**Kick-off: desktop companion robot**

Schools, hobbyists and software developers want a small robot that they can talk to and program. We will make a desktop companion robot with a turning body, an expressive moving head and two moving antennas. It sees, hears and speaks, and has no arms. We plan for 10,000 a year, sold as kits that the owner builds with hand tools. Factory cost should stay under €400, electronics and battery included.

What it must do:

- Stand within 175 mm square and 310 mm high, antennas excepted, and weigh no more than 1.7 kg.
- Turn its body at least 140° each way from straight ahead.
- Nod and tilt its head at least 30° each way, and raise it by 15 mm. With a 50 g toy hat on, it holds a level head all session and a 30° look for five seconds.
- Survive a hand that twists the switched-off head against its stops with 1.5 N·m.
- Stay upright on a 10° slope in any pose.
- See at least 100° ahead.
- Run for 1.5 hours on battery at an average of 8 W. The owner must be able to change the battery.
- Work in dry rooms of 10 to 35 °C without the computer slowing down.

What it must fit:

- The software runs on a Raspberry Pi Compute Module 4: 55 x 40 mm, M2.5 holes on 48 x 33 mm, 5 V and 5 W.
- The mains adapter gives 7.3 V and 5 A through a 5.5 x 2.1 mm plug.
- A USB-C port carries data to a desktop computer.

Layout, materials, processes and suppliers are open. Please show where cost drove a choice, and tell us early which targets need a trial.

## Design

**What the head asks of its neck**

The head sets the loads. I allow 0.4 kg for head, antennas and hat, which is 3.9 N. Its centre is about 52 mm above the place where a neck can hold it, so a 30° look makes 3.9 × 0.052 × sin 30° = 0.10 N·m. The hand's 1.5 N·m is fifteen times that, so the hand sizes the structure and gravity sizes the motors.

The head must nod, tilt and rise. One way is a stack of hinges with a lift under it. If the hinge axes pass through the head's middle, the motors are hardly loaded, but their cases fill the space that the computer needs, and the lift is one more mechanism. Hinges below the head leave that space free, but then one motor takes the whole 0.10 N·m and carries the motors above it.

I choose six cranks and rods in three pairs. All six neck motors stay in the body, one mechanism gives every movement, and the middle of the neck is free for leads. The price is six servos, which work no less hard in a deep look, and a controller that must move them together.

Each crank is 40 mm long and each rod 85 mm. With the head level, the cranks stand 36° above level. Each rod then carries 0.65 N vertically, and the crank needs about 0.65 × 43 mm = 0.028 N·m. A small catalogue servo of 18 g with 288:1 gearing stalls at 0.52 N·m, and I rate it at a fifth of that, 0.1 N·m. A level head can be held all day. I estimate that the rating is reached near 30° and that 40° asks 0.15 N·m, so deep looks are for seconds only, and the controller watches current and heat.

A 30° nod or tilt uses crank angles from about 18° to 60°, within the 80° upper limit. At 80° the lower ball is at 118.4 mm and the rod adds 84.1 mm, so a level head rises 23 mm.

**Rods that a hand can twist**

With the power off, the head stops when a ball's race meets its neck, after 45° of swivel. The hand's moment then bends a rod. If one rod takes all of it, the 4.2 mm shank sees 1.5 N·m / 7.3 mm³ = 206 MPa. Die-cast aluminium yields below that. I forge the rods from 7075-T6, which yields at about 500 MPa, drill and ream the eyes, and plate them. The shank flares into each eye, because only about 1 mm of metal surrounds the race. That ring depends on support from the pressed race, and needs a trial.

The cranks are die-cast in A380, then drilled and tapped. If a lower race meets its neck too, a crank's 6 mm³ sees 250 MPa, but A380 yields at about 160, so it must be thickened or forged. Each is screwed to its servo's disc. The upper balls screw into 8 mm heat-set inserts in a PC-ABS collar, which also carries the computer's board and both head shells.

Everything above the rods costs crank torque, so the head's ABS shells are 1.8 mm thick where the body's are 2.2 mm.

**Turning without a slip ring**

Hanging the body on the yaw servo's own shaft would be cheapest. But 1.5 N·m across the disc's 12 mm screw circle is 125 N, and across a ring bearing of 97.5 mm mean diameter it is 15 N. I buy a thin bearing, 85 x 110 x 13 mm. The servo on its axis only turns: 0.18 N·m rated, 0.9 at stall. With about 1.1 kg at a radius of some 55 mm, the rated torque gives 54 rad/s², so it nears its no-load speed of 480°/s in about 0.2 s.

Machined bearing seats would cost an operation on two large mouldings. Cost decides here: each ring is centred by twelve moulded ribs, which it flattens by 0.15 mm, and is clamped against a shoulder. In the turntable, the spoke that holds the servo's disc ends in a thin leaf, which takes up the remaining offset.

A slip ring would allow endless turning, but it would have to carry the full supply current and USB data, and the brief asks for only 140°. I let two leads swing through the bearing instead. Lugs stop the body at 163°, and the software stops it at 160°. The leads are tied in the foot's deck and on the cap over the neck servos, with 113 mm free between. They slide untied through an arched eye in the servo frame, and at each end of travel they lie round a horn of 10 mm radius.

**Shells, face and antennas**

At 10,000 a year, moulds pay for the shells, frames and covers. The body splits at 70 mm into a bowl and an upper shell, whose rim dips at the sides so that the head can tilt. The upper shell leans over its screws, so bosses moulded with it would run solid into the skin and sink it, or need moving cores. I mould four small bosses apart and cement each between two thin ribs, which keeps the large tool simple.

The camera looks through the bridge of a pair of spectacles, and the two eyes are ornaments. The barrel's bore is 7.3 mm and the bridge only 5.3 mm high, so a ring behind the face carries the bridge round it. The lens sees 120°, and the flared mouth leaves about 126°.

Each antenna is a steel wire of 1.6 mm with an eight-turn coil that gives under knocks. A wire weighs about 5 g, so holding it level takes some 0.005 N·m. A faster 77:1 servo, rated 0.04 N·m, drives it.

**Power and heat**

Two lithium iron phosphate cells lie in the foot, where their weight helps. They give 6.4 V × 2 Ah = 12.8 Wh, or 1.6 h at 8 W. Two 5 V converters of 8 A feed the servos. With everything stalled they carry 7.8 A and 6.7 A. On the battery alone, nine stalled servos would trip its protection.

The computer's 5 W go through a pad into a stamped aluminium spreader under a small fan. At the fan's rated 1.7 litres a second the air would warm by only 2.5 K, but driving that out through 190 mm² of slots takes at least some 50 Pa, more than such fans usually give. Slots beside the neck let it in and out, and a second plate cools the converters.

**Building it and opening it again**

The factory cements the bosses and presses in races and inserts. The owner then works upward with screwdrivers: foot, battery and deck; bearing and bowl; the frame with its seven servos, leads plugged in from its open backs; cranks, cap and speaker; rods and collar. The upper shell comes down over the collar and is screwed from below with a 100 mm blade. Face, computer and back follow, and the antennas come last. For a new battery, four screws let the foot down by 55 mm on looped leads.

**Check against the brief**

- Size: met with the head level. The body is 155 mm square and the head tops out at 278 mm, or 301 mm when raised. Turned to a corner, the body spans 166 mm. A head tilted by 30° leans out of the square, to about 100 mm from the axis, against 87.5; I have to ask whether the limit covers that.
- Mass: met, at 1.475 kg against 1.7.
- Body turn: 160°, met. The leads' life needs a cycling trial.
- Nod and tilt of 30°: met on crank travel. At 30° forward the face clears the shell's rim by about 4 mm; at 40° it would touch unless the head is raised, which the controller must ensure. One crank driven alone to its end would make parts collide, so it must bar that too.
- Rise: 23 mm, met.
- Holding: a level head is met; 30° for five seconds is to be tested.
- Hand twist: to be tested once the cranks are stronger, because of the rod eyes and the balls' thin necks, whose 3.3 mm³ sees 450 MPa and needs hardened steel.
- Slope: about 4 mm to spare on estimates, so the worst pose is to be worked out, the pads spread if need be, and the result tested. With the centre of mass at 110 mm, 10° needs 19 mm of base. A head of 0.4 kg that leans and shifts 55 mm aside takes 15 mm more; the pads reach 38 mm.
- View: met if the 120° is across the picture; a diagonal 120° has to be worked out.
- Hearing and speech: microphones and speaker are drawn, and to be tested.
- Running time: 1.6 h on paper, with only 0.5 W to spare for losses at 1.5 h. Converters usually take more, so a larger pack is needed unless the 8 W includes them; to be tested.
- Battery change: met. Hand tools: met once a trial shows that hands can push the bearing home.
- Computer at 35 °C: to be tested, once the slots are enlarged or the real flow is worked out. Blocked slots would slow it.
- Computer module, adapter plug and USB-C: met in their fits. The boards have still to be built and proven.
- Cost: not costed, so the €400 stays open until the parts are priced. Catalogue servos, moulded bearing seats, a simple tool for the upper shell and no slip ring serve it.

Two smaller doubts remain. The lip between bowl and shell has 0.3 mm of play across its width and wants a look at the first mouldings. An antenna that hangs straight down brushes the shell, and its coil has to give, so its range must be cut.

design.py (build123d, millimetres) builds the pieces and their assembly, and ends with product, the parts list, where each made piece names the folder of its shop programs. Its other words: bodies: what moves as one, the first standing still; joins: how the copies of a body hold; joints: a tree, each at 0 in the pose drawn; loops: pins that close a linkage; cables: drawn only; order: each copy with the way it comes from, and how far; show: about six seconds of the product at work; yearly: how many are made in a year; spec: the ratings, loads, sizes and flows of such a product; drives: what moves each axis; tools: tool points with their payload. Part 1 of 3:

FILE: design.py
import math
from functools import cache

from build123d import *


UP, DOWN, REAR, FRONT = (0, 0, 1), (0, 0, -1), (0, 1, 0), (0, -1, 0)
CUT, KEEP = Mode.SUBTRACT, Mode.INTERSECT
ON_FLOOR = (Align.CENTER, Align.CENTER, Align.MIN)

# Mouldings
WALL, HEAD_WALL = 2.2, 1.8  # outer shells; those of the head are thin, since the cranks carry them
FACE_RIM, BACK_SKIRT = 2.35, 0.95  # at the head's seam: the face's wall, which carries the lip, and what the back's rebate leaves
PLATE = 2.0  # inner mouldings
RIB = 1.3
DRAFT, PIN_DRAFT = 1.0, 0.6
LIP, LIP_PLAY, SEAM_GAP = 2.5, 0.15, 0.2  # locating lip behind each seam

# Thread-forming screws: pilot, clearance hole, boss
BIG_PILOT, BIG_CLEAR, BIG_BOSS = 2.3, 3.2, 6.0  # 2.9 screws
SMALL_PILOT, SMALL_CLEAR, SMALL_BOSS = 1.7, 2.5, 4.6  # 2.2 screws
TINY_PILOT, TINY_CLEAR, TINY_BOSS = 1.5, 2.2, 4.0  # 1.9 screws
SERVO_SCREW, CARRIER_SCREW = (2.0, 6.0, 3.5, 0.6), (2.2, 8.0, 4.2, 0.8)  # wafer heads: thread, length, head, its height
TABLE_SCREW = (2.9, 8.0, 5.5, 0.9)  # likewise

# What presses and what holds the leads
FOAM_PAD, FOAM_GAP = (36.0, 10.0, 3.0, 2.0), 1.4  # length, width, corner, thickness; squeezed by 30%
TIE_W, TIE_T, TIE_POST = 3.4, 1.6, (5.0, 1.6, 8.0)  # slot and post for a 2.5 cable tie
EYE_SLIT = 2.8  # the leads are pressed through it into the cap's eye
SLEEVE_D, USB_LEAD_D, LEAD_ROUND = 4.0, 3.2, 0.7  # the two leads that cross the yaw joint, and the radius of the edges that they pass

# Foot
FOOT_R, FOOT_FLARE, FOOT_BOTTOM, FOOT_TOP = 55.2, 0.42, 1.0, 17.0
FOOT_FLOOR = FOOT_BOTTOM + PLATE
FOOT_SCREW_R, FOOT_SCREW_ANGLES, FOOT_SCREW_SEAT = 48.0, (20, 160, 245, 295), 4.0
PAD_D, PAD_T, PAD_R = 14.0, 1.5, 44.0
USB_ANGLE, USB_Z, USB_SEAT, USB_SCREW_SEAT, USB_PITCH = 75.0, 10.0, 53.8, 56.2, 17.0
USB_NOSE, USB_OUT, USB_PLUG = (11.0, 6.4), 4.6, (12.35, 6.5)  # USB-C: a plug's body is 12.35 x 6.5 at most
JACK_AT, JACK_D = (-5.5, 49.0, 11.0), 8.0
JACK_GRIP = 11.0  # the thickest grip of a plug
BUTTON_AT, BUTTON_D = (-18.0, 44.0, 10.4), 3.4
BUTTON_OUT = 2.5  # it latches after 1.5, before the finger meets the slanting wall
LAMP_AT, LAMP_D = (-27.5, 41.5, 12.0), 3.0
CELL_D, PACK_LENGTH = 18.6, 68.0  # two sleeved 18650 cells
POWER_T, POWER_Z = 1.2, 6.4
POWER_TOP = POWER_Z + POWER_T
POWER_OUTLINE = [(-40.5, 19.2), (38.5, 19.2), (38.5, 38), (32, 43), (21, 43), (18, 37), (0.5, 37), (0.5, 53.5), (-12, 52.5), (-25, 47.5), (-39, 36.5), (-42.2, 31), (-42.2, 21)]
POWER_SCREWS = [(-38.7, 23.5), (33.0, 37.3), (-12.5, 47.5)]

# Yaw bearing 6817 and what holds it
BEARING_BORE, BEARING_D, BEARING_W, BEARING_Z = 85.0, 110.0, 13.0, 20.2
BEARING_TOP = BEARING_Z + BEARING_W
INNER_SHOULDER, OUTER_SHOULDER = 45.3, 52.4  # radii
SEAT_GAP, SEAT_LEAD, DRUM_INSIDE = 0.35, 0.4, 40.3  # the moulded walls stand clear of both rings, even when they shrink oval
CRUSH_RIBS, CRUSH_D, CRUSH = 12, 1.6, 0.15  # ribs centre each ring: how many, how thick, and how far the ring flattens them at its shoulder
DECK_Z, DRUM_TOP, TABLE_Z = FOOT_TOP - PLATE, BEARING_TOP - 0.3, 30.5
WELL_Z = FOOT_FLOOR + CELL_D + FOAM_GAP  # underside of the cable well, over the battery's foam
WELL_FLOOR = WELL_Z + PLATE
WELL_HOLE, WELL_TIE_Y = (-2.0, 26.0, 28.0, 18.0), 13.4  # middle and size
HORN_R, HORN_Y, HORN_H = 10.0, 11.5, 4.8  # two round ribs lead the cables from their tie toward the yaw axis, and set their tightest bend
HORN_X = HORN_R + (SLEEVE_D + USB_LEAD_D) / 2 + 0.2
TABLE_SCREW_R, TABLE_SCREW_ANGLE, TABLE_PAD = 35.2, 10.0, 0.6  # the heads lie flush, over pads that make up the plate's thickness
TABLE_SEAT = TABLE_Z + PLATE - TABLE_SCREW[3]
PILOT_PLAY = 0.1  # of the servo frame between the ribs of the bowl
TABLE_GAP, TABLE_RIB = 0.4, (1.2, 2.3, 3.0)  # ribs bridge the turntable's gap in the drum, and flatten if it is small: thickness, height, taper
CABLE_R, CABLE_SLOT_W, SPOKE_W = 25.5, 11.0, 9.0
FRAME_EYE_W, FRAME_EYE_ARC, FRAME_EYE_RIM = 19.0, 100.0, 12.0  # an arc in which the leads slide, and trail behind the turning body
FRAME_EYE_R = CABLE_R + (FRAME_EYE_W - CABLE_SLOT_W) / 2  # its inner edge lies over that of the turntable's slot
FRAME_RIB_BACK = 8.0  # the frame's two front ribs pass behind the eye's ends
LEAF_SPAN, LEAF_T, LEAF_SLIT = 28.0, 1.4, 1.6  # the spoke ends on a leaf that gives 1 mm for 30 N along the spoke
YAW_RANGE, YAW_STOP, STOP_R, STOP_H = 160, 163, (13.5, 19.0), 2.4  # two lugs meet before the leads reach the spoke

# Body: plan is a rounded square; each side draws in by a straight lean and a bow, both per 100 mm of height
BODY_HALF, BODY_BOTTOM, SEAM_Z, BODY_TOP = 77.5, 18.0, 70.0, 196.0
SIDE_LEAN, FRONT_LEAN, REAR_LEAN, BOW_POWER, FULL_POWER = (1.8, 16.0), (2.0, 13.0), (3.4, 20.0), 1.9, 1.7
BOWL_LEAN, BOWL_POWER, BOWL_EDGE = (3.7, 50.0), 2.2, 6.0
SEAM_FULL, BOWL_FULL, FRONT_FULL, REAR_FULL = 2.48, 2.9, 3.55, 2.35  # 2 is round, 6 nearly square
RIM = [(0, 189.4), (15, 189), (30, 186.3), (42, 179.6), (52, 169.4), (61, 156.4), (69, 144.4), (77, 139.4), (88, 142), (105, 149.1), (125, 157.6), (145, 164.7), (163, 169.2), (180, 170.6)]  # (degrees from the front, height)
FRONT_JOINT, REAR_JOINT = 100.0, 76.0  # where tunnel and boss meet, 12 from the skin: a driver with a blade of 100 reaches them past the foot
SHELL_SCREWS = [Vector(s * x, y, z) for x, y, z in ((30.5, -58.0, FRONT_JOINT), (39.0, 55.5, REAR_JOINT)) for s in (-1, 1)]
RIM_ROUND = 0.9
TUNNEL_D = 6.0
SHELL_BOSS_REACH, SHELL_FLANGE, SHELL_LAP, CEMENT_GAP = 9.5, 1.5, 12.0, 0.04  # a boss reaches from its screw toward the skin, and laps a rib on each side
SHELL_RIB, SHELL_RIB_START = 1.0, 5.5  # thickness at the lower edge, and distance from the screw

# Bus servo, XL330 and XC330 case; its origin is the middle of the disc's face
SERVO_W, SERVO_L, SERVO_H, SERVO_END = 20.0, 34.0, 26.0, 9.5
DISC_D, DISC_H, DISC_CIRCLE, DISC_PILOT = 16.0, 3.0, 12.0, 4.0
SERVO_HOLES = [(x, y) for y in (-22.5, 7.5) for x in (-8.0, 8.0)]
FAR_HOLES = SERVO_HOLES[:2]
SOCKET_X, SOCKET_Y, SOCKET_DEPTH = 6.5, -8.0, 4.6  # two 3-pin sockets in recesses of the back; their plugs go in from behind
POCKET_PLAY = 0.1

# Neck: three pairs of legs; u runs outward through a pair and t across it
PAIRS = (90, 210, 330)
CRANK, ROD = 40.0, 85.0
CRANK_Z, LOWER_U, CRANK_T = 79.0, 36.7, SERVO_W / 2
UPPER_Z, UPPER_U, UPPER_T = 179.5, 29.2, 7.0
CRANK_DOWN, CRANK_UP = (48, 48, 70, 48, 48, 70), 80  # degrees from level
LEDGE_T, LEDGE_PAST = {48: 21.4, 70: 16.0}, 0.5  # a ledge of the frame, so far across, stops a limp crank so many degrees past its range
BALL_D, BALL_FLAT, BALL_NECK, NECK_D = 8.5, 3.3, 5.5, 3.6
BALL_SWIVEL = 45  # degrees until the race meets the neck; 40 of roll or pitch asks 43
RACE_D, RACE_W, EYE_D, EYE_W, SHANK_D = 10.0, 2.8, 12.0, 3.6, 4.2
THROAT_D, THROAT_FLAT, THROAT_END = 7.6, 7.5, 12.0  # the shank flares into each eye: its width there, and how far from the ball its flats and its flare reach
EYE_BORE = RACE_D - 0.03  # press fit
CRANK_PLATE, CRANK_BOSS, CRANK_BOSS_D, CRANK_HUB, CRANK_TIP = 2.5, 1.0, 5.0, 17.0, 7.0
CORNER_T, CORNER_RELIEF = 20.0, 1.2  # beyond so far across, a pedestal's wall is set back for the boss of a crank that swings 70 down
CRANK_LEAN = math.degrees(math.acos((CRANK_HUB - CRANK_TIP) / 2 / CRANK))  # the way its straight edges face
DISC_U = LOWER_U + BALL_NECK + CRANK_PLATE
FRAME_Z, FRAME_R, FRAME_SCREW_R, FRAME_SCREW_SPREAD = 35.4, 57.3, 59.5, 43.0
FRAME_FLOOR = FRAME_Z + PLATE
YAW_Z = FRAME_FLOOR - DISC_H
POCKET_Z, POCKET_TOP = CRANK_Z + SERVO_END - SERVO_L, 69.0
POCKET_U = (DISC_U + DISC_H, DISC_U + SERVO_H)  # face and back of a servo's case
CAP_Z, TOWER_U, TOWER_T, TOWER_HOLLOW = CRANK_Z + SERVO_END + 0.2, 53.0, 24.6, 78.0
APRON = (14.0, 4.8, 5.2)  # it hangs from the cap between two discs: width at the top and at the bottom, and height
CAP_EYE_R, CAP_EYE_D = 29.0, 12.0
SADDLE_U, SADDLE_H = 37.5, 3.2  # a tie round each arm of the cap presses the pair's lead on a saddle, inboard of the cranks
BOX_WALL, BOX_BOTTOM, BOX_FLANGE, BOX_LEAD = 1.6, 62.5, 45.0, (-5.0, -13.0)
BOX_TOP = CAP_Z + PLATE + BOX_WALL
SPEAKER_D, SPEAKER_EARS, SPEAKER_Z = 40.0, 24.5, BOX_TOP + FOAM_GAP
SPEAKER_GASKET = (SPEAKER_D + 3, SPEAKER_D - 3.2, 2.0)  # outside, inside, thickness

# Head: its pieces are drawn about its middle height, on the yaw axis
HEAD_Z, HEAD_HALF_W, HEAD_HALF_H, HEAD_SEAM, HEAD_FULL = 232.0, 73.6, 46.0, -15.0, (4.0, 4.1)
INNER_FULL = 0.06  # the inside is fuller by so much for each mm of wall, which keeps the wall even round the corners
FACE_FORM = (-22.3, 2.0, (5.2, 2.6, 2.6))  # depth, its fullness, and that of sides, crown and chin
BACK_FORM = (56.5, 3.0, (5.6, 4.4, 1.9))
HEAD_SCREWS = [(x, z) for x in (-57.5, 57.5) for z in (-35.5, 35.5)]
HEAD_JOINT, HEAD_TUNNEL_D = -10.0, 4.8
DRAIN_AT, DRAIN_D, GATE_D = (25.0, -38.5), 2.2, 2.0
VENT_X, VENT_PITCH, VENTS, VENT_W, VENT_Y = 33.5, 5.0, 4, 3.4, (-11.0, 3.0)  # slots in the underside, on each side of the neck
BALL_Z = UPPER_Z - HEAD_Z
BALL_SEAT, SEAT_H = UPPER_U - BALL_NECK, 0.5  # each ball stands on a square shoulder of the drafted wall
COLLAR_R, COLLAR_FLAT, COLLAR_FRONT, COLLAR_BOTTOM, COLLAR_DECK = 28.0, BALL_SEAT - SEAT_H, -21.8, BALL_Z - 4.0, -30.0
INSERT_LENGTH = 8.0  # M2.5 heat-set insert, long enough for the moment of a ball at the end of its swivel
INSERT_HOLE = (3.5, INSERT_LENGTH + 1)
COLLAR_BORE = 17.0
TAB_X, TAB_Y, TAB_Z = 15.5, COLLAR_FRONT - 0.6, -26.0
FORK_X, FORK_Y = (32.5, 36.5), 18.5  # ribs of the back that take the rear edge of the collar's deck

# Spectacles: (centre x, rim, dome, crown) of the right and the left eye
EYES = ((-32.0, 43.0, 40.0, 4.5), (32.6, 33.6, 30.0, 3.5))
EYE_Z, RIM_Y, BRIDGE_H, BRIDGE_Y = -0.7, -38.5, 5.4, (-38.0, -35.4)
DOME_Y, DOME_T = RIM_Y + 1.2, 1.5
GATE_FLAT = 0.6  # a flat on each dome's flange, behind the rim, leaves room for the gate's stub
EYE_BACK, EAR_OUT, CUP_T, PUPIL_Y = -26.0, 4.3, 1.4, -31.0
LENS_THREAD = (12.0, 0.5)  # S-mount, M12 x 0.5
LENS_Y, WINDOW_D = -36.4, 8.4  # the camera's barrel stands in the bridge, whose mouth leaves 126 degrees free
BARREL_D, BARREL_H, BARREL_PLAY, CAMERA_HOLES = 6.9, 11.3, 0.2, (21.0, 12.5)  # camera module with 21 x 12.5 holes
CAMERA_Y = LENS_Y + BARREL_H
YOKE_D, YOKE_Y = 10.8, (-34.6, -32.5)  # a ring behind the face carries the bridge round the barrel
TRAY_Y, TRAY_T, TRAY_SCREWS = CAMERA_Y + 3.9, 1.6, (15.0, -20.5)

# Microphones
COVER_HALF, COVER_REAR, COVER_Z = 36.0, 7.0, 42.6
TONGUE_X, TONGUE_Z = 40.0, (39.7, 41.2)
TONGUE_END = TONGUE_X - 0.5  # the tongues stop short of their grooves' floors, which leaves room for the gate's stub
MIC_Y, MIC_X, MIC_SCREW_X, MIC_BOARD, MIC_Z = -4.0, (-28.5, -9.5, 9.5, 28.5), 19.0, (66.0, 20.0, 1.2), 40.5
MIC_GASKET = (9.4, 3.0, 3.0)

# Carrier board and Compute Module 4 (55 x 40, M2.5 on 48 x 33)
CARRIER_SIZE, CARRIER_Y, CARRIER_Z, BOARD_T = (116.0, 44.0), 8.0, -20.0, 1.2
CARRIER_SCREWS = [(-45.0, 8.0), (26.0, -10.0), (46.0, -10.0), (38.0, 12.0), (-27.0, 18.0)]
CARRIER_WINDOW = (10.0, 4.0, 13.0, 18.0)  # middle and size
MODULE_AT, MODULE_SIZE, MODULE_HOLES = (-29.0, CARRIER_Y), (55.0, 40.0, 1.2), (48.0, 33.0)
MODULE_PLUGS = (-2.5, 17.0)  # its two 100-pin connectors, along and to each side of its middle
MODULE_STACK, MODULE_UNDER = 3.0, 1.5  # height of its sockets
MODULE_PLUG = (21.5, 1.9, 1.1)  # Hirose DF40
MODULE_Z = CARRIER_Z + BOARD_T + MODULE_STACK

# Cooling: a stamped plate on the module, under the fan, and another under the carrier's converters
CHIP_H, SINK_GAP, SINK_T, SINK_HOLE, SINK_CORNER = 2.2, 3.0, 1.0, 2.8, 3.0
SINK_Z = MODULE_Z + MODULE_SIZE[2] + SINK_GAP
FIN_X, FIN_LENGTH, FIN_H, FIN_PITCH, FINS = -19.5, 12.0, 4.0, 7.0, 3  # lanced and turned up where the air leaves
FAN_SIZE, FAN_H, FAN_HOLES, FAN_SHIFT = 30.0, 7.0, 24.0, 5.0  # shifted out from under the antenna's servo
DIMPLE_H, FAN_DIMPLE, COOLER_DIMPLE = 2.4, 4.0, 5.0  # height, and the flat tops that carry the fan and the carrier
THERMAL_PAD, COOLER_PAD, COOLER_PAD_AT = (15.0, 15.0, 1.0, 1.0), (37.0, 12.0, 1.0, 3.0), (30.5, 23.0)  # length, width, corner, thickness; both are squeezed by 20%
COOLER_OUTLINE = [(18.5, -17.5), (60, -17.5), (60, 19), (49.5, 29), (10, 29), (10, 15), (18.5, 15)]
COOLER_T, COOLER_CORNER, COOLER_SCREWS = 1.2, 2.0, CARRIER_SCREWS[1:4]
COOLER_Z = CARRIER_Z - DIMPLE_H - COOLER_T

# Plugs on the boards
BATTERY_PLUG, POWER_PLUG_TOP = (-22.6, 23.2), POWER_TOP + 6
OUTPUT_PLUG, CONTROL_PLUG = (29.2, 26.8), (24.4, 38.3)  # both lie on the board and look along -x
CARRIER_PLUGS = {"power": (53.7, 10.5), "control": (53.7, -1.0), "pair 90": (21.5, 0.2), "pair 210": (27.0, 0.2), "yaw": (32.5, 0.2), "pair 330": (38.0, 0.2), "antennas": (43.5, 0.2),
                 "speaker": (33.2, -9.5), "usb": (5.0, 18.0), "fan": (13.5, 17.5), "microphones": (5.0, 25.8), "camera": (10.0, -10.6)}
PLUG_TOP, MIC_PLUG_Y = CARRIER_Z + BOARD_T + 5.5, -5.6

# Antennas: the hub's middle, its axis, and heights along the axis from the servo's disc
HUB_AT, HUB_SPLAY, HUB_RISE, ANTENNA_TILT = (57.2, 42.2, 20.0), 10.0, 6.0, (11.0, 14.5)
HUB_D, HUB_MID, HUB_BASE, HUB_SEAT, HUB_ARM, HUB_ARM_D = 18.4, 22.0, 18.0, 21.5, 12.7, 8.0
HUB_BLEND = 4.0
COUPLER_D, COUPLER_FLATS, COUPLER_DISC, COUPLER_HOLLOW = 7.0, 4.6, 2.2, 11.0
HOLDER_EARS, HOLDER_EAR_T = ((49.0, 23.0, 1.5), (21.0, 26.3, 18.0)), 4.2
FERRULE_FLANGE, FERRULE_BARREL, FERRULE_STUD, FERRULE_BORE = (6.0, 1.5), (4.0, 9.0), 5.0, (1.65, 7.0)
HUB_INSERT_HOLE = (4.0, FERRULE_STUD + 0.7)  # M3 heat-set insert
FERRULE_RELIEF = (2.3, 1.5)
WIRE_D, WIRE_BEND, COIL_PITCH, COIL_TURNS, COIL_START = 1.6, 1.7, 2.7, 8, 39.0
COIL_R = WIRE_BEND * (1 + math.sqrt(2))  # two bends lead from the middle out to the coil
ANTENNA_LENGTH, TIP_D, TIP_LENGTH, TIP_BORE = 168.0, 3.8, 17.0, 13.0
WIRE_START, WIRE_END = HUB_ARM + FERRULE_BARREL[1] - FERRULE_BORE[1], ANTENNA_LENGTH - TIP_LENGTH + TIP_BORE


# ---------------------------------------------------------------- tools of drawing

def slope(degrees):
    return math.tan(math.radians(degrees))


def polar(r, degrees, z=0.0):
    return Vector(r * math.cos(math.radians(degrees)), r * math.sin(math.radians(degrees)), z)


def along(at, way):
    """The place of a part whose z runs along way."""
    return Plane(origin=at, z_dir=way).location


def across(y):
    """The plane at y, seen from the front: its x and y are the head's x and z, and it looks forward."""
    return Plane.XZ.offset(-y)


def peg(at, way, d, length, draft=PIN_DRAFT):
    """A boss or core pin, d across at its start, that widens along way."""
    plane = Plane(origin=at, z_dir=way)
    return Solid.make_cone(d / 2, d / 2 + length * slope(draft), length, plane) if draft else Solid.make_cylinder(d / 2, length, plane)


def bore(at, way, d, length):
    return peg(at, way, d, length, 0)


def pilot(at, way, d, depth):
    """A moulded blind hole, d across at half its depth."""
    return peg(at, way, d + depth * slope(PIN_DRAFT), depth, -PIN_DRAFT)


def brick(x0, x1, y0, y1, z0, z1):
    return Solid.make_box(x1 - x0, y1 - y0, z1 - z0, Plane(origin=(x0, y0, z0)))


def tapered(x0, x1, y0, y1, z0, z1, draft=DRAFT):
    """A rib or pocket with these sides at z0 that narrows toward z1, above or below."""
    ends = [(z0, 0), (z1, abs(z1 - z0) * slope(draft))]
    low, high = ([(x0 + e, y0 + e, z), (x1 - e, y0 + e, z), (x1 - e, y1 - e, z), (x0 + e, y1 - e, z)] for z, e in ends)
    sides = [[low[k - 1], low[k], high[k], high[k - 1]] for k in range(4)]
    solid = Solid(Shell([Face(Wire.make_polygon(corners)) for corners in (low, high, *sides)]))
    return solid.fix()


def ring_points(count, full):
    """Points of a rounded square of half-width 1; full holds for the lower and the upper half."""
    turns = [2 * math.pi * k / count for k in range(count)]
    powers = [full[math.sin(t) > 0] for t in turns]
    reach = [(abs(math.cos(t)) ** n + abs(math.sin(t)) ** n) ** (-1 / n) for t, n in zip(turns, powers)]
    return [(r * math.cos(t), r * math.sin(t)) for r, t in zip(reach, turns)]


def closed_curve(points):
    return Wire([Edge.make_spline([Vector(p) for p in points], periodic=True, parameters=list(range(len(points) + 1)))])


def even_steps(curve, count):
    """count values from 0 to 1 that lie evenly along curve(value), a tuple of sizes."""
    fine = [(1 - math.cos(math.pi * k / 600)) / 2 for k in range(601)]
    run = [0.0]
    for a, b in zip(fine, fine[1:]):
        run.append(run[-1] + math.dist(curve(a), curve(b)))
    return [min(zip(fine, run), key=lambda pair: abs(pair[1] - run[-1] * k / (count - 1)))[0] for k in range(count)]


# ---------------------------------------------------------------- the skin

def foot_r(z):
    return FOOT_R + FOOT_FLARE * z


def body_ring(z, side, front, rear, full):
    return closed_curve([(side * x, (rear if y > 0 else front) * y, z) for x, y in ring_points(32, full)])


def shell_row(z, inset=0.0):
    """The upper shell at height z: half-width, reach to front and rear, fullness in front and behind."""
    h = max(z - SEAM_Z, 0) / 100
    sizes = [BODY_HALF - lean * (z - SEAM_Z) / 100 - bow * h**BOW_POWER - inset * math.hypot(1, (lean + BOW_POWER * bow * h ** (BOW_POWER - 1)) / 100) for lean, bow in (SIDE_LEAN, FRONT_LEAN, REAR_LEAN)]
    return (*sizes, tuple(SEAM_FULL + (full - SEAM_FULL) * h**FULL_POWER for full in (FRONT_FULL, REAR_FULL)))


@cache
def shell_skin(inset=0.0, start=SEAM_Z + SEAM_GAP, end=BODY_TOP):
    heights = [start + (end - start) * k / 7 for k in range(8)]
    return Solid.make_loft([body_ring(z, *shell_row(z, inset)) for z in heights])


def bowl_half(z):
    h, up = (SEAM_Z - z) / 100, min(max(z - BODY_BOTTOM, 0), BOWL_EDGE)
    return BODY_HALF - BOWL_LEAN[0] * h - BOWL_LEAN[1] * max(h, 0) ** BOWL_POWER - BOWL_EDGE + math.sqrt(BOWL_EDGE**2 - (BOWL_EDGE - up) ** 2)


@cache
def bowl_skin(inset=0.0, end=SEAM_Z):
    height = lambda v: BODY_BOTTOM + (end - BODY_BOTTOM) * v
    rings = []
    for v in even_steps(lambda v: (height(v), bowl_half(height(v))), 22):
        z = height(v)
        lean = math.atan2(bowl_half(z + 1e-5) - bowl_half(z), 1e-5) if v else math.pi / 2
        half, full = bowl_half(z) - inset * math.cos(lean), SEAM_FULL + (BOWL_FULL - SEAM_FULL) * max(SEAM_Z - z, 0) / 50
        rings.append(body_ring(z + inset * math.sin(lean), half, half, half, (full, full)))
    return Solid.make_loft(rings)


def body_lip(inset, z0, z1):
    """The band that the bowl's lip and the shell's rebate are cut from."""
    halves = [(z, BODY_HALF - inset - (z - SEAM_Z) * slope(DRAFT)) for z in (z0, z1)]
    return Solid.make_loft([body_ring(z, h, h, h, (SEAM_FULL, SEAM_FULL)) for z, h in halves], ruled=True)


@cache
def above_rim():
    """All that lies over the shell's rim, with its rounded V on each side."""
    round_trip = RIM + [(-a, z) for a, z in RIM[-2:0:-1]]
    angles = [a % 360 for a, z in round_trip] + [360]
    curves = []
    for reach in (0.7, 1.3):
        points = []
        for a, z in round_trip:
            side, front, rear, full = shell_row(z)
            x, y = math.sin(math.radians(a)), -math.cos(math.radians(a))
            r = reach * (abs(x) ** full[y > 0] + abs(y) ** full[y > 0]) ** (-1 / full[y > 0])
            points.append(Vector(r * side * x, r * (rear if y > 0 else front) * y, z))
        curves.append(Edge.make_spline(points, periodic=True, parameters=angles))
    return Solid.extrude(Face.make_surface_from_curves(*curves), (0, 0, 80))


def head_ring(y, side, crown, chin, fuller=0.0):
    return closed_curve([(side * x, y, (crown if z > 0 else chin) * z) for x, z in ring_points(40, [full + fuller for full in HEAD_FULL[::-1]])])


@cache
def head_skin(form, inset=0.0, past=0.0):
    """The face or the back of the head, from the seam (or so far past it) to its end."""
    depth, power, fullness = form
    way, length, last = math.copysign(1, depth), abs(depth) - inset, 0.008

    def row(v):
        run = -past + (length * (1 - last) ** (1 / power) + past) * v
        left = 1 - (max(run, 0) / length) ** power
        halves = [(half - inset - run * slope(DRAFT)) * left ** (1 / n) for half, n in zip((HEAD_HALF_W, HEAD_HALF_H, HEAD_HALF_H), fullness)]
        return (HEAD_SEAM + way * run, *halves)

    return Solid.make_loft([head_ring(*row(v), inset * INNER_FULL) for v in even_steps(row, 17)])


def head_lip(inset, y0, y1, draft=DRAFT):
    """The band that the face's lip and the back's rebate are cut from."""
    insets = [(y, inset + (y - HEAD_SEAM) * slope(draft)) for y in (y0, y1)]
    return Solid.make_loft([head_ring(y, HEAD_HALF_W - e, HEAD_HALF_H - e, HEAD_HALF_H - e) for y, e in insets], ruled=True)


def antenna_plane(side):
    """The face of an antenna servo's disc in the head: z along the axis, y outward, away from the case's long end."""
    axis = polar(math.cos(math.radians(HUB_RISE)), 90 - side * HUB_SPLAY, math.sin(math.radians(HUB_RISE)))
    outward = polar(side, -side * HUB_SPLAY)
    return Plane(origin=Vector(side * HUB_AT[0], *HUB_AT[1:]) - axis * HUB_MID, x_dir=outward.cross(axis), z_dir=axis)


def antenna_collar(side, inset=0.0):
    """The cone that carries the back of the head out to a hub."""
    seat = antenna_plane(side).offset(HUB_BASE - 0.4 - inset)
    root = Plane(origin=(side * (HUB_AT[0] - 3.2), 10 - inset, HUB_AT[2] - 1.8), x_dir=(0, 0, seat.x_dir.Z / abs(seat.x_dir.Z)), z_dir=REAR)
    turn = Rot(0, 0, -90)
    return Solid.make_loft([Wire.make_circle(r - inset, Plane(plane.location * turn)) for r, plane in ((HUB_D / 2 + 3.4, root), (HUB_D / 2, seat))], ruled=True)


# ---------------------------------------------------------------- foot and yaw joint

USB_PLANE = Plane(origin=polar(USB_SEAT, USB_ANGLE, USB_Z), x_dir=polar(1, USB_ANGLE + 90), z_dir=polar(1, USB_ANGLE))
PAD_SPOTS = [polar(PAD_R, 45 + 90 * k) for k in range(4)]
FOOT_SCREWS = [polar(FOOT_SCREW_R, a) for a in FOOT_SCREW_ANGLES]
TABLE_SCREWS = [polar(TABLE_SCREW_R, TABLE_SCREW_ANGLE + 120 * k) for k in range(3)]
FRAME_SCREWS = [polar(FRAME_SCREW_R, a + s * FRAME_SCREW_SPREAD) for a in PAIRS for s in (-1, 1)]
PORT_HOLES = [((x, foot_r(FOOT_TOP), z), d + 0.4, foot_r(FOOT_TOP) - y - 2) for (x, y, z), d in ((JACK_AT, JACK_D), (BUTTON_AT, BUTTON_D), (LAMP_AT, LAMP_D))]
DISC_SCREWS = [polar(DISC_CIRCLE / 2, 45 + 90 * k) for k in range(4)]
TOWERS = [Vector(TOWER_U, s * TOWER_T).rotate(Axis.Z, a) for a in PAIRS for s in (-1, 1)]


def lifted(spot, z):
    return Vector(*tuple(spot)[:2], z)


def foot_cone(inset, z0=FOOT_BOTTOM, z1=FOOT_TOP):
    return Solid.make_cone(foot_r(z0) - inset, foot_r(z1) - inset, z1 - z0, Plane.XY.offset(z0))


def usb_openings():
    """Window and screw holes for the USB-C panel socket, and the recess for the screws' heads and the plug's body."""
    with BuildPart() as openings:
        with BuildSketch(USB_PLANE.offset(-0.3)):
            RectangleRounded(USB_NOSE[0] + 0.3, USB_NOSE[1] + 0.3, 2)
            with GridLocations(USB_PITCH, 0, 2, 1):
                Circle(1.4)
        extrude(amount=4)
        with BuildSketch(USB_PLANE.offset(USB_SCREW_SEAT - USB_SEAT)):
            SlotCenterToCenter(USB_PITCH, 5.3)
            RectangleRounded(USB_PLUG[0] + 0.3, USB_PLUG[1] + 0.3, 1.5)
        extrude(amount=10, taper=-DRAFT)
    return openings.part


@cache
def foot_moulding():
    with BuildPart() as foot:
        add(foot_cone(0))
        fillet(foot.edges().sort_by(Axis.Z)[0], 1.5)
        add(foot_cone(WALL, FOOT_FLOOR), mode=CUT)
        # Flat seat for the USB socket
        seat = tapered(USB_SEAT - 0.08, 64, -USB_PITCH / 2 - 4, USB_PITCH / 2 + 4, FOOT_FLOOR - 1, DECK_Z - 0.3, PIN_DRAFT)
        add(seat.rotate(Axis.Z, USB_ANGLE) & foot_cone(WALL / 2))
        # Battery cradle
        end, side = PACK_LENGTH / 2 + 0.1, CELL_D + 0.1
        add([tapered(x, x + 1.6, -10, 10, FOOT_FLOOR, 11, PIN_DRAFT) for x in (-end - 1.6, end)])
        add(tapered(-26, 26, -side - 1.6, -side, FOOT_FLOOR, 13, PIN_DRAFT))
        add(tapered(-10, 8, side - 2.7, side - 1.2, FOOT_FLOOR, POWER_Z - 0.3, PIN_DRAFT))
        # Posts of the power board and wells of the deck's screws
        add([peg(lifted(p, POWER_Z), DOWN, SMALL_BOSS, POWER_Z - FOOT_FLOOR) for p in POWER_SCREWS])
        add([bore(lifted(p, POWER_Z), DOWN, TINY_PILOT, 4.4) for p in POWER_SCREWS], mode=CUT)
        add([peg(lifted(p, FOOT_SCREW_SEAT + PLATE), DOWN, 9, 3) for p in FOOT_SCREWS])
        add([peg(lifted(p, FOOT_SCREW_SEAT), DOWN, TUNNEL_D + 0.2, 4, DRAFT) for p in FOOT_SCREWS], mode=CUT)
        add([bore(p, UP, BIG_CLEAR, 8) for p in FOOT_SCREWS], mode=CUT)
        add([bore(p, UP, PAD_D + 0.4, PAD_T) for p in PAD_SPOTS], mode=CUT)
        add(usb_openings(), mode=CUT)
    return foot.part


def make_foot():
    with BuildPart() as foot:
        add(foot_moulding())
        add([bore(at, FRONT, d, depth) for at, d, depth in PORT_HOLES], mode=CUT)
    return foot.part


def make_pad():
    with BuildPart() as pad:
        Cylinder(PAD_D / 2, PAD_T, align=ON_FLOOR)
    return pad.part


def make_power_board():
    with BuildPart() as board:
        with BuildSketch():
            Polygon(*POWER_OUTLINE, align=None)
            fillet(vertices(), 1)
            with Locations(*POWER_SCREWS):
                Circle(TINY_CLEAR / 2, mode=CUT)
        extrude(amount=POWER_T)
    return board.part


def make_foam_pad():
    """It presses the battery into its cradle."""
    with BuildPart() as foam:
        with BuildSketch():
            RectangleRounded(*FOAM_PAD[:3])
        extrude(amount=FOAM_PAD[3])
    return foam.part


def crush_ribs(ring_d, way, top):
    """Ribs along a seat of the bearing, with a lead-in; way is 1 in a bore and -1 on a drum."""
    r, height = ring_d / 2 + way * (CRUSH_D / 2 - CRUSH), top - BEARING_Z
    with BuildPart() as ribs:
        add(peg((r, 0, BEARING_Z), UP, CRUSH_D, height, -PIN_DRAFT))
        chamfer(ribs.edges().sort_by(Axis.Z)[-1], 0.3)
    return [ribs.part.rotate(Axis.Z, 360 * k / CRUSH_RIBS) for k in range(CRUSH_RIBS)]


def horn(side):
    """Half a ring on the well's floor, round which the leads bend when the body turns to that side."""
    lean = HORN_H * slope(DRAFT)
    with BuildPart() as rib:
        with BuildSketch(Plane.XZ):
            Polygon((HORN_R - RIB - lean, 0), (HORN_R, 0), (HORN_R - lean, HORN_H), (HORN_R - RIB, HORN_H), align=None)
            fillet(vertices().group_by(Axis.Y)[-1], 0.5)
        revolve(revolution_arc=-180)
        add(tapered(-2 * HORN_R, 2 * HORN_R, -2 * HORN_R, 0, 0, HORN_H + 1), mode=KEEP)
    return Pos(side * HORN_X, HORN_Y, WELL_FLOOR) * rib.part


def make_deck():
    """Closes the foot."""
    seat, rim = BEARING_BORE / 2 - SEAT_GAP, foot_r(DECK_Z) - WALL - 0.15
    inside, step, lean = DRUM_INSIDE, BEARING_Z - PLATE, BEARING_W * slope(PIN_DRAFT)
    with BuildPart() as deck:
        with BuildSketch(Plane.XZ):
            Polygon((0, WELL_Z), (inside, WELL_Z), (inside + 0.1, step), (INNER_SHOULDER - PLATE, step), (INNER_SHOULDER - PLATE + 0.1, DECK_Z), (rim, DECK_Z), (rim, FOOT_TOP),
                    (INNER_SHOULDER + 0.1, FOOT_TOP), (INNER_SHOULDER, BEARING_Z), (seat, BEARING_Z), (seat - lean, DRUM_TOP - SEAT_LEAD), (seat - lean - SEAT_LEAD, DRUM_TOP),
                    (inside + 0.1, DRUM_TOP), (inside, WELL_FLOOR), (0, WELL_FLOOR), align=None)
        revolve()
        add(crush_ribs(BEARING_BORE, -1, DRUM_TOP - SEAT_LEAD - 0.1))
        add([peg(lifted(p, FOOT_SCREW_SEAT + PLATE), UP, BIG_BOSS, DECK_Z - FOOT_SCREW_SEAT - PLATE) for p in FOOT_SCREWS])
        add([pilot(lifted(p, FOOT_SCREW_SEAT + PLATE), UP, BIG_PILOT, 9) for p in FOOT_SCREWS], mode=CUT)
        add([peg(lifted(p, TABLE_Z - TABLE_PAD), DOWN, BIG_BOSS + 0.4, TABLE_Z - WELL_FLOOR) for p in TABLE_SCREWS])
        add([web(p, WELL_Z + 1, TABLE_Z - TABLE_PAD, inside - TABLE_SCREW_R + 0.8) for p in TABLE_SCREWS])
        add([bore(lifted(p, WELL_Z), UP, BIG_PILOT, 10) for p in TABLE_SCREWS], mode=CUT)
        with BuildSketch(Plane.XY.offset(WELL_Z)):
            with Locations(WELL_HOLE[:2]):
                RectangleRounded(*WELL_HOLE[2:], 6)
        extrude(amount=PLATE, mode=CUT)
        fillet(deck.edges(Select.LAST).filter_by(Plane.XY), LEAD_ROUND)
        with BuildSketch(Plane.XY.offset(WELL_Z)):
            with Locations(*[(side * (HORN_X - HORN_R + TIE_T / 2), WELL_TIE_Y) for side in (-1, 1)]):
                RectangleRounded(TIE_T, TIE_W, 0.4)
        extrude(amount=PLATE, mode=CUT)
        add([horn(side) for side in (-1, 1)])
    return deck.part


def stop_lug(angle, z, way):
    """One half of the yaw stop; it stands on z and points up (1) or down (-1)."""
    half = (180 - YAW_STOP) / 2
    corners = [polar(r, angle + s * half) for r, s in ((STOP_R[0], -1), (STOP_R[1], -1), (STOP_R[1], 1), (STOP_R[0], 1))]
    with BuildPart() as lug:
        with BuildSketch(Plane.XY.offset(z)):
            Polygon(*[(p.X, p.Y) for p in corners], align=None)
        extrude(amount=way * STOP_H, taper=PIN_DRAFT)
    return lug.part

def make_turntable():
    """Its lip keeps the inner ring on the drum, which centres it. It holds the yaw servo's disc, and the cables swing round its slot.
    The leaf at the end of its spoke takes the torque lengthwise and bends for a shaft that runs off centre."""
    seat, top, hub = DRUM_INSIDE + 0.1 - TABLE_GAP, TABLE_Z + PLATE, DISC_D / 2 + 0.3
    leaf = CABLE_R + CABLE_SLOT_W / 2
    with BuildPart() as table:
        with BuildSketch(Plane.XZ):
            Polygon((DISC_PILOT / 2 + 0.05, YAW_Z - WALL), (hub, YAW_Z - WALL), (hub + 0.3, TABLE_Z), (seat - 0.4, TABLE_Z), (seat, TABLE_Z + 0.4), (seat, BEARING_TOP), (INNER_SHOULDER, BEARING_TOP),
                    (INNER_SHOULDER, BEARING_TOP + 1.6), (seat - 1.6, BEARING_TOP + 1.6), (seat - 1.7, top), (hub + 2.3, top), (hub + 1.9, YAW_Z), (DISC_PILOT / 2 + 0.05, YAW_Z), align=None)
        revolve()
        with PolarLocations(seat + TABLE_GAP - TABLE_RIB[0] / 2, CRUSH_RIBS):
            add(peg((0, 0, BEARING_TOP), DOWN, *TABLE_RIB[:2], -TABLE_RIB[2]))
        with BuildSketch(Plane.XY.offset(TABLE_Z)):
            Circle(leaf)
            Rectangle(LEAF_SPAN, leaf, align=(Align.CENTER, Align.MIN))
            Circle(CABLE_R - CABLE_SLOT_W / 2, mode=CUT)
            Rectangle(SPOKE_W, BEARING_BORE, align=(Align.CENTER, Align.MIN), mode=CUT)
            fillet(vertices().filter_by(lambda v: abs(v.X) < SPOKE_W and v.Y < CABLE_R), 3)
            fillet(vertices().filter_by(lambda v: abs(v.X) > SPOKE_W and 0 < v.Y < leaf - 1), 2)
            fillet(vertices().group_by(Axis.Y)[-1], 0.8)
        extrude(amount=PLATE, mode=CUT)
        fillet(table.edges(Select.LAST).filter_by(Plane.XY), LEAD_ROUND)
        with BuildSketch(Plane.XY.offset(TABLE_Z)):
            with Locations((0, leaf + LEAF_T + LEAF_SLIT / 2)):
                SlotOverall(LEAF_SPAN, LEAF_SLIT)
        extrude(amount=PLATE, mode=CUT)
        add(stop_lug(90, top, 1))
        add([bore(lifted(p, TABLE_Z), DOWN, BIG_BOSS + 0.8, TABLE_PAD) for p in TABLE_SCREWS])
        add([bore(lifted(p, TABLE_SEAT), UP, TABLE_SCREW[2] + 0.3, PLATE) for p in TABLE_SCREWS], mode=CUT)
        add([bore(lifted(p, TABLE_SEAT), DOWN, BIG_CLEAR, PLATE) for p in TABLE_SCREWS], mode=CUT)
        add([bore(lifted(p, TABLE_Z), UP, TINY_CLEAR, 5) for p in DISC_SCREWS], mode=CUT)
    return table.part


# ---------------------------------------------------------------- body

def web(spot, z0, z1, length=16.0):
    """The rib that ties a post to the wall outside it, RIB thick at z1 and thicker toward z0."""
    half = RIB / 2 + abs(z1 - z0) * slope(PIN_DRAFT)
    rib = tapered(-1, length, -half, half, z0, z1, PIN_DRAFT)
    return Pos(spot.X, spot.Y) * Rot(0, 0, math.degrees(math.atan2(spot.Y, spot.X))) * rib


def tunnel_d(spot):
    """A tunnel's bore at its screw's head; the short ones start wider, so that all four mouths are alike."""
    return TUNNEL_D + 2 * (FRONT_JOINT - spot.Z) * slope(PIN_DRAFT)


def make_body_bowl():
    seat, top, lean = BEARING_D / 2 + SEAT_GAP, FRAME_Z - 0.3, BEARING_W * slope(PIN_DRAFT)
    inner, above_seam = bowl_skin(WALL / 2), bore((0, 0, SEAM_Z), UP, 2 * BODY_HALF, BODY_TOP)
    with BuildPart() as bowl:
        add(bowl_skin())
        add(body_lip(WALL / 2 + LIP_PLAY / 2, SEAM_Z - 1, SEAM_Z + LIP))
        add(bowl_skin(WALL, SEAM_Z + LIP + 0.5), mode=CUT)
        # Seat of the bearing's outer ring and bosses of the servo frame
        with BuildSketch(Plane.XZ):
            Polygon((seat, BEARING_Z - 1), (seat + PLATE + 0.1, BEARING_Z - 1), (seat + PLATE - 0.1, top), (seat + 1.2 * lean + SEAT_LEAD, top), (seat + 1.2 * lean, top - SEAT_LEAD), align=None)
        revolve()
        add(crush_ribs(BEARING_D, 1, top - SEAT_LEAD - 0.1))
        add([peg(lifted(p, FRAME_Z), DOWN, BIG_BOSS, FRAME_Z - BODY_BOTTOM) & inner for p in FRAME_SCREWS])
        add([pilot(lifted(p, FRAME_Z), DOWN, BIG_PILOT, 12.5) for p in FRAME_SCREWS], mode=CUT)
        add(bore((0, 0, 0), UP, 2 * OUTER_SHOULDER, BEARING_Z + 1), mode=CUT)
        # Tunnels for the shell's screws; their mouths notch the bottom edge
        for p in SHELL_SCREWS:
            tunnel = peg(p, DOWN, tunnel_d(p) + 2.8, p.Z - BODY_BOTTOM)
            add([tunnel & above_seam, tunnel.fuse(web(p, BODY_BOTTOM, SEAM_Z - 4)) & inner])
            add([peg(lifted(p, p.Z - PLATE), DOWN, tunnel_d(p), p.Z), bore(p, DOWN, BIG_CLEAR, 3)], mode=CUT)
    return bowl.part


def boss_plane(spot):
    """At the seat of one of the shell's bosses; x runs out to the wall."""
    return Plane(origin=spot, x_dir=lifted(spot, 0), z_dir=UP)


def make_shell_boss():
    """The shell's skin leans over its screws, so a boss moulded with it would run on solid into the skin and sink it.
    This one is moulded apart and cemented between two ribs, which stand on its flange and against its ears."""
    reach, half = SHELL_BOSS_REACH, BIG_BOSS / 2
    with BuildPart() as boss:
        with BuildSketch():
            Circle(half)
            Rectangle(reach, BIG_BOSS, align=(Align.MIN, Align.CENTER))
            with Locations((SHELL_RIB_START - CEMENT_GAP, 0)):
                Rectangle(RIB + 0.2, BIG_BOSS + 2 * RIB, align=(Align.MAX, Align.CENTER))
        extrude(amount=SHELL_FLANGE + SHELL_LAP, taper=PIN_DRAFT)
        add(tapered(SHELL_RIB_START - RIB, reach, -half - RIB, half + RIB, 0, SHELL_FLANGE, PIN_DRAFT))
        add(tapered(half - 0.2, reach - RIB - 0.1, RIB + 0.1 - half, half - RIB - 0.1, SHELL_FLANGE + SHELL_LAP, SHELL_FLANGE, PIN_DRAFT), mode=CUT)
        add(pilot((0, 0, SHELL_FLANGE + SHELL_LAP), DOWN, BIG_PILOT, SHELL_FLANGE + SHELL_LAP), mode=CUT)
    return boss.part


def shell_ribs():
    """The two low ribs that take a boss."""
    flank = BIG_BOSS / 2 + CEMENT_GAP
    return [tapered(SHELL_RIB_START, 16, t, t + SHELL_RIB, SHELL_FLANGE, 60, -PIN_DRAFT) for t in (flank, -flank - SHELL_RIB)]


@cache
def shell_room():
    """The inside of the upper shell, with its rebate, less the ribs of its four bosses."""
    with BuildPart() as room:
        add(shell_skin(WALL, SEAM_Z - 2, BODY_TOP + 2))
        add(body_lip(WALL / 2 - LIP_PLAY / 2, SEAM_Z - 1, SEAM_Z + LIP + 0.3))
        add([boss_plane(p) * rib for p in SHELL_SCREWS for rib in shell_ribs()], mode=CUT)
    return room.part


@cache
def shell_outside():
    with BuildPart() as outside:
        add(shell_skin())
        add(above_rim(), mode=CUT)
        fillet([edge for edge in outside.edges() if edge.bounding_box().min.Z > SEAM_Z + 1], RIM_ROUND)
    return outside.part


def make_body_shell():
    with BuildPart() as shell:
        add(shell_outside())
        add(shell_room(), mode=CUT)
    return shell.part


def pedestal_relief():
    """The wedge that keeps a pedestal's foot clear of the bowl."""
    with BuildPart() as wedge:
        with BuildSketch(Plane.XZ):
            Polygon((FRAME_R, FRAME_Z), (POCKET_U[1] + 4, FRAME_Z), (POCKET_U[1] + 4, POCKET_Z), align=None)
        extrude(amount=SERVO_W + 3, both=True)
    return wedge.part


def wall_u(z):
    """The face of a pedestal's wall that the servos' screws bear on."""
    return POCKET_U[0] - WALL + (z - FRAME_Z) * slope(PIN_DRAFT)


def pedestal():
    """The seat of one pair of neck servos, drawn along x and open at the back, with a tower for the cap on each side."""
    (u0, u1), half = POCKET_U, SERVO_W + POCKET_PLAY
    with BuildPart() as part:
        add(tapered(u0 - WALL, u1, -half - 2.6, half + 2.6, FRAME_Z, POCKET_TOP, PIN_DRAFT))
        add(pedestal_relief(), mode=CUT)
        add([peg((TOWER_U, s * TOWER_T, CAP_Z), DOWN, BIG_BOSS + 0.6, CAP_Z - FRAME_Z) for s in (-1, 1)])
        flare = (POCKET_TOP + 1 - POCKET_Z) * slope(PIN_DRAFT)
        add(tapered(u0 - flare, u1 + 2, -half - flare, half + flare, POCKET_TOP + 1, POCKET_Z, PIN_DRAFT), mode=CUT)
        add([pilot((TOWER_U, s * TOWER_T, CAP_Z), DOWN, BIG_PILOT, 8.5) for s in (-1, 1)], mode=CUT)
    return part.part


def ledge(side, down):
    """The rib in front of a pedestal on whose slanting top a crank's edge comes to rest."""
    t = LEDGE_T[down]
    normal = polar(1, -down - LEDGE_PAST - CRANK_LEAN)
    edge = Plane(origin=(0, side * (CRANK_T + normal.X * CRANK_HUB / 2), CRANK_Z + normal.Y * CRANK_HUB / 2), z_dir=(0, side * normal.X, normal.Y))
    rib = tapered(DISC_U - CRANK_PLATE, POCKET_U[0] - 1, side * t - 1.2, side * t + 1.2, FRAME_FLOOR, POCKET_TOP, PIN_DRAFT)
    return rib.split(edge)


def corner_relief(side):
    """What is taken off the corner of a pedestal's wall, over its whole height, so that the crank's boss passes."""
    face, back = wall_u(FRAME_FLOOR), wall_u(FRAME_FLOOR) + CORNER_RELIEF
    corners = [(face - 0.2, CORNER_T), (face, CORNER_T), (back, CORNER_T + CORNER_RELIEF / 2), (back, CORNER_T + 4), (face - 0.2, CORNER_T + 4)]
    lean = Vector(slope(PIN_DRAFT), -side * slope(PIN_DRAFT), 1)
    return Solid.extrude(Face(Wire.make_polygon([(u, side * t, FRAME_FLOOR) for u, t in corners])), lean * (POCKET_TOP + 1 - FRAME_FLOOR))


def pedestal_hollows(grow=0.0):
    """What is cored out of a pedestal from below."""
    (u0, u1), half = POCKET_U, SERVO_W + grow
    under = tapered(u0 - grow, u1 + 5, -half, half, BEARING_TOP - 1, POCKET_Z - PLATE + grow, PIN_DRAFT)
    return [under, *[peg((TOWER_U, s * TOWER_T, TOWER_HOLLOW + grow), DOWN, 3.6 + grow, TOWER_HOLLOW + grow - BEARING_TOP + 1) for s in (-1, 1)]]


def frame_eye(rim=0.0):
    """The outline of the frame's eye, or of a rim so wide round it."""
    with BuildSketch() as eye:
        with BuildLine():
            middle = CenterArc((0, 0), FRAME_EYE_R, -90 - FRAME_EYE_ARC / 2, FRAME_EYE_ARC)
        SlotArc(middle, FRAME_EYE_W + 2 * rim)
    return eye.sketch


@cache
def frame_moulding():
    skirt, w, short, long = BEARING_D / 2 - PILOT_PLAY, SERVO_W / 2 + POCKET_PLAY, SERVO_END + POCKET_PLAY, SERVO_L - SERVO_END + POCKET_PLAY
    with BuildPart() as frame:
        with BuildSketch(Plane.XY.offset(FRAME_Z)):
            Circle(FRAME_R)
            with Locations(*FRAME_SCREWS):
                Circle(4.8)
            with BuildSketch(mode=CUT):
                Circle(OUTER_SHOULDER - 2)
                RegularPolygon(LOWER_U + 3.8, 3, major_radius=False, rotation=30, mode=KEEP)
                with PolarLocations(LOWER_U / 2 + 5, 3, start_angle=PAIRS[0]):
                    Rectangle(LOWER_U + 10, 22, mode=CUT)
                with Locations((0, (long - short) / 2)):
                    Rectangle(SERVO_W + 8, SERVO_L + 8, mode=CUT)
                add(frame_eye(FRAME_EYE_RIM), mode=CUT)
            Circle(DISC_D / 2 + 0.6, mode=CUT)
            with Locations(*FRAME_SCREWS):
                Circle(BIG_CLEAR / 2, mode=CUT)
            with Locations(*[(x, -y) for x, y in FAR_HOLES]):
                Circle(TINY_CLEAR / 2, mode=CUT)
        extrude(amount=PLATE)
        # The eye that leads both cables round the turntable's slot; they are not tied here
        with BuildSketch(Plane.XY.offset(FRAME_Z)):
            add(frame_eye())
        extrude(amount=PLATE, mode=CUT)
        fillet(frame.edges(Select.LAST).filter_by(Plane.XY), LEAD_ROUND)
        with BuildSketch(Plane.XZ):
            Polygon((OUTER_SHOULDER + 0.3, BEARING_TOP), (skirt - 0.3, BEARING_TOP), (skirt, BEARING_TOP + 0.4), (skirt, FRAME_Z), (OUTER_SHOULDER + 0.2, FRAME_Z), align=None)
        revolve()
        add(stop_lug(-90, FRAME_Z, -1))
        # Pocket of the yaw servo, and ribs out to the pedestals
        add(tapered(-w - 2, w + 2, -short - 2, long + 2, FRAME_FLOOR, FRAME_FLOOR + 10, PIN_DRAFT))
        add(tapered(-w - 0.12, w + 0.12, -short - 0.12, long + 0.12, FRAME_FLOOR + 11, FRAME_FLOOR, PIN_DRAFT), mode=CUT)
        side = w + 2.8 - FRAME_RIB_BACK * slope(30)
        for angle, start, t in zip(PAIRS, (long + 1, side, side), (0, -FRAME_RIB_BACK, FRAME_RIB_BACK)):
            add(tapered(start, POCKET_U[0] - 1, t - 0.8, t + 0.8, FRAME_FLOOR, FRAME_FLOOR + 6, PIN_DRAFT).rotate(Axis.Z, angle))
        with PolarLocations(0, 3, start_angle=PAIRS[0]):
            add(pedestal())
            add(pedestal_hollows(), mode=CUT)
        add([ledge(s, down).rotate(Axis.Z, a) for (a, s, *_), down in zip(LEGS, CRANK_DOWN)])
        add([corner_relief(s).rotate(Axis.Z, a) for (a, s, *_), down in zip(LEGS, CRANK_DOWN) if down == max(CRANK_DOWN)], mode=CUT)
    return frame.part


# Three screws hold each neck servo by its face: two low ones in the frame's wall, and the inner high one in the cap's apron
LOW_Z, HIGH_Z, HOLE_T = CRANK_Z + SERVO_HOLES[0][1], CRANK_Z + SERVO_HOLES[-1][1], SERVO_HOLES[-1][0]
LOW_SCREWS = [(Vector(wall_u(LOW_Z), s * (CRANK_T + t), LOW_Z).rotate(Axis.Z, a), polar(1, a)) for a in PAIRS for s in (-1, 1) for t in (-HOLE_T, HOLE_T)]
HIGH_SCREWS = [(Vector(POCKET_U[0] - PLATE, s * (CRANK_T - HOLE_T), HIGH_Z).rotate(Axis.Z, a), polar(1, a)) for a in PAIRS for s in (-1, 1)]


def make_servo_frame():
    """Holds the seven servos of the body."""
    with BuildPart() as frame:
        add(frame_moulding())
        add([bore(at - way * 0.1, way, TINY_CLEAR, WALL) for at, way in LOW_SCREWS], mode=CUT)
    return frame.part


def tie_post(at, angle):
    """A post for a cable tie; its face stands at at, and the leads pass in front of it as seen along angle."""
    width, thick, height = TIE_POST
    return Pos(at) * Rot(0, 0, angle) * tapered(0, thick, -width / 2, width / 2, 0, height, PIN_DRAFT)


def apron():
    top, bottom, height = APRON
    with BuildPart() as part:
        with BuildSketch(Plane.YZ.offset(POCKET_U[0] - PLATE - 1)):
            Polygon((-top / 2, CAP_Z), (-bottom / 2, CAP_Z - height), (bottom / 2, CAP_Z - height), (top / 2, CAP_Z), align=None)
        extrude(amount=PLATE + 2)
        add(tapered(POCKET_U[0] - PLATE - 0.02, POCKET_U[0] + 0.02, -top, top, CAP_Z, CAP_Z - height, PIN_DRAFT), mode=KEEP)
    return part.part


@cache
def cap_moulding():
    (u0, u1), top = POCKET_U, CAP_Z + PLATE
    with BuildPart() as cap:
        with BuildSketch(Plane.XY.offset(CAP_Z)):
            Circle(SPEAKER_D / 2 + 4)
            with PolarLocations(u0 / 2 + 5, 3, start_angle=PAIRS[0]):
                Rectangle(u0, 7)
            with PolarLocations((u0 + u1 - PLATE) / 2, 3, start_angle=PAIRS[0]):
                RectangleRounded(u1 - u0 + PLATE + 0.2, 2 * SERVO_W + 4.4, 5)
            with Locations(*TOWERS, (-SPEAKER_EARS, 0), (SPEAKER_EARS, 0)):
                Circle(4.2)
            with Locations((0, -CAP_EYE_R)):
                Circle(CAP_EYE_D / 2 + 2.5)
                Circle(CAP_EYE_D / 2, mode=CUT)
                Rectangle(EYE_SLIT, CAP_EYE_D, align=(Align.CENTER, Align.MAX), mode=CUT)
            Circle(SPEAKER_D / 2 + 0.2, mode=CUT)
            with Locations(*TOWERS):
                Circle(BIG_CLEAR / 2, mode=CUT)
        extrude(amount=PLATE)
        with PolarLocations(0, 3, start_angle=PAIRS[0]):
            add([tapered(BOX_FLANGE / 2 + 0.5, u1 - 8, t, t + RIB + 0.1, top, top + 4) for t in (-3.4, 2.0)])  # a channel for the pair's lead
            add(tapered(SADDLE_U - RIB / 2, SADDLE_U + RIB / 2, -2.7, 2.7, top, top + SADDLE_H))  # the saddle across it
            add(tapered(TOWER_U - 0.8, TOWER_U + 0.8, 4 - TOWER_T, TOWER_T - 4, top, top + 5))  # stiffens the plate between the towers
            add([tapered(u0 + 10.5, u1 - 5.5, t, t + 1.6, CAP_Z, CAP_Z - 4, PIN_DRAFT) for t in (-SERVO_W - POCKET_PLAY - 1.6, SERVO_W + POCKET_PLAY)])
            add(apron())
        add(tie_post((CAP_EYE_D / 2 + 0.2, -CAP_EYE_R, top), 0))
        for x in (-SPEAKER_EARS, SPEAKER_EARS):
            add(peg((x, 0, CAP_Z - 5), UP, SMALL_BOSS, 5))
            add(bore((x, 0, top), DOWN, SMALL_PILOT, 8), mode=CUT)
    return cap.part


def make_servo_cap():
    """Three arms that tie the tops of the neck servos to the towers and to each other."""
    with BuildPart() as cap:
        add(cap_moulding())
        add([bore(at - way * 0.1, way, TINY_CLEAR, PLATE + 0.2) for at, way in HIGH_SCREWS], mode=CUT)
    return cap.part


def make_speaker_box():
    """Shuts in the back of the speaker's cone."""
    under, inside = BOX_TOP - BOX_WALL, SPEAKER_D - 2 * BOX_WALL
    with BuildPart() as box:
        with BuildSketch(Plane.XY.offset(under)):
            Circle(BOX_FLANGE / 2)
            SlotCenterToCenter(2 * SPEAKER_EARS, 6.4)
        extrude(amount=BOX_WALL)
        add(peg((0, 0, under), DOWN, SPEAKER_D, under - BOX_BOTTOM, -DRAFT))
        fillet(box.edges().sort_by(Axis.Z)[0], 1.5 * BOX_WALL)
        add(peg((0, 0, BOX_TOP), DOWN, inside, BOX_TOP - BOX_BOTTOM - BOX_WALL, -DRAFT), mode=CUT)
        fillet(box.edges().filter_by_position(Axis.Z, BOX_BOTTOM + BOX_WALL - 0.01, BOX_BOTTOM + BOX_WALL + 0.01), BOX_WALL / 2)
        for x in (-SPEAKER_EARS, SPEAKER_EARS):
            add(peg((x, 0, SPEAKER_Z), DOWN, SMALL_BOSS + 0.4, FOAM_GAP))
            add(bore((x, 0, under), UP, SMALL_CLEAR, SPEAKER_Z - under), mode=CUT)
        add(bore(lifted(BOX_LEAD, BOX_BOTTOM), UP, 2.1, BOX_WALL), mode=CUT)
    return box.part


def gasket(outside, inside, thickness):
    with BuildPart() as ring:
        Cylinder(outside / 2, thickness, align=ON_FLOOR)
        Hole(inside / 2)
    return ring.part


def make_speaker_gasket():
    return gasket(*SPEAKER_GASKET)


# ---------------------------------------------------------------- legs

@cache
def crank_casting():
    with BuildPart() as casting:
        with BuildSketch():
            hub, tip = polar(CRANK_HUB / 2, -CRANK_LEAN), polar(CRANK_TIP / 2, -CRANK_LEAN) + Vector(CRANK, 0)
            with BuildLine():
                Line(hub, tip)
                ThreePointArc(tip, (CRANK + CRANK_TIP / 2, 0), (tip.X, -tip.Y))
                Line((tip.X, -tip.Y), (hub.X, -hub.Y))
                ThreePointArc((hub.X, -hub.Y), (-CRANK_HUB / 2, 0), hub)
            make_face()
        extrude(amount=CRANK_PLATE, taper=3)
        add(peg((CRANK, 0, -CRANK_BOSS), UP, CRANK_BOSS_D, CRANK_BOSS, 10))
        with BuildSketch(Plane.XY.offset(CRANK_PLATE)):
            with Locations((0.6 * CRANK, 0)):
                SlotOverall(CRANK / 2, 4.4)
        extrude(amount=-0.8, taper=20, mode=CUT)
        add(Solid.make_cone(0.5, 1.0, 0.5, Plane(origin=(CRANK_HUB / 2 + 2, 0, CRANK_PLATE - 0.5))), mode=CUT)  # index mark
    return casting.part


def make_crank():
    with BuildPart() as crank:
        add(crank_casting())
        add([bore(p, UP, TINY_CLEAR, CRANK_PLATE) for p in DISC_SCREWS], mode=CUT)
        add(bore((0, 0, 0), UP, DISC_PILOT + 0.1, CRANK_PLATE), mode=CUT)
        add(bore((CRANK, 0, -CRANK_BOSS), UP, 2.5, CRANK_PLATE + CRANK_BOSS), mode=CUT)  # M2.5
    return crank.part
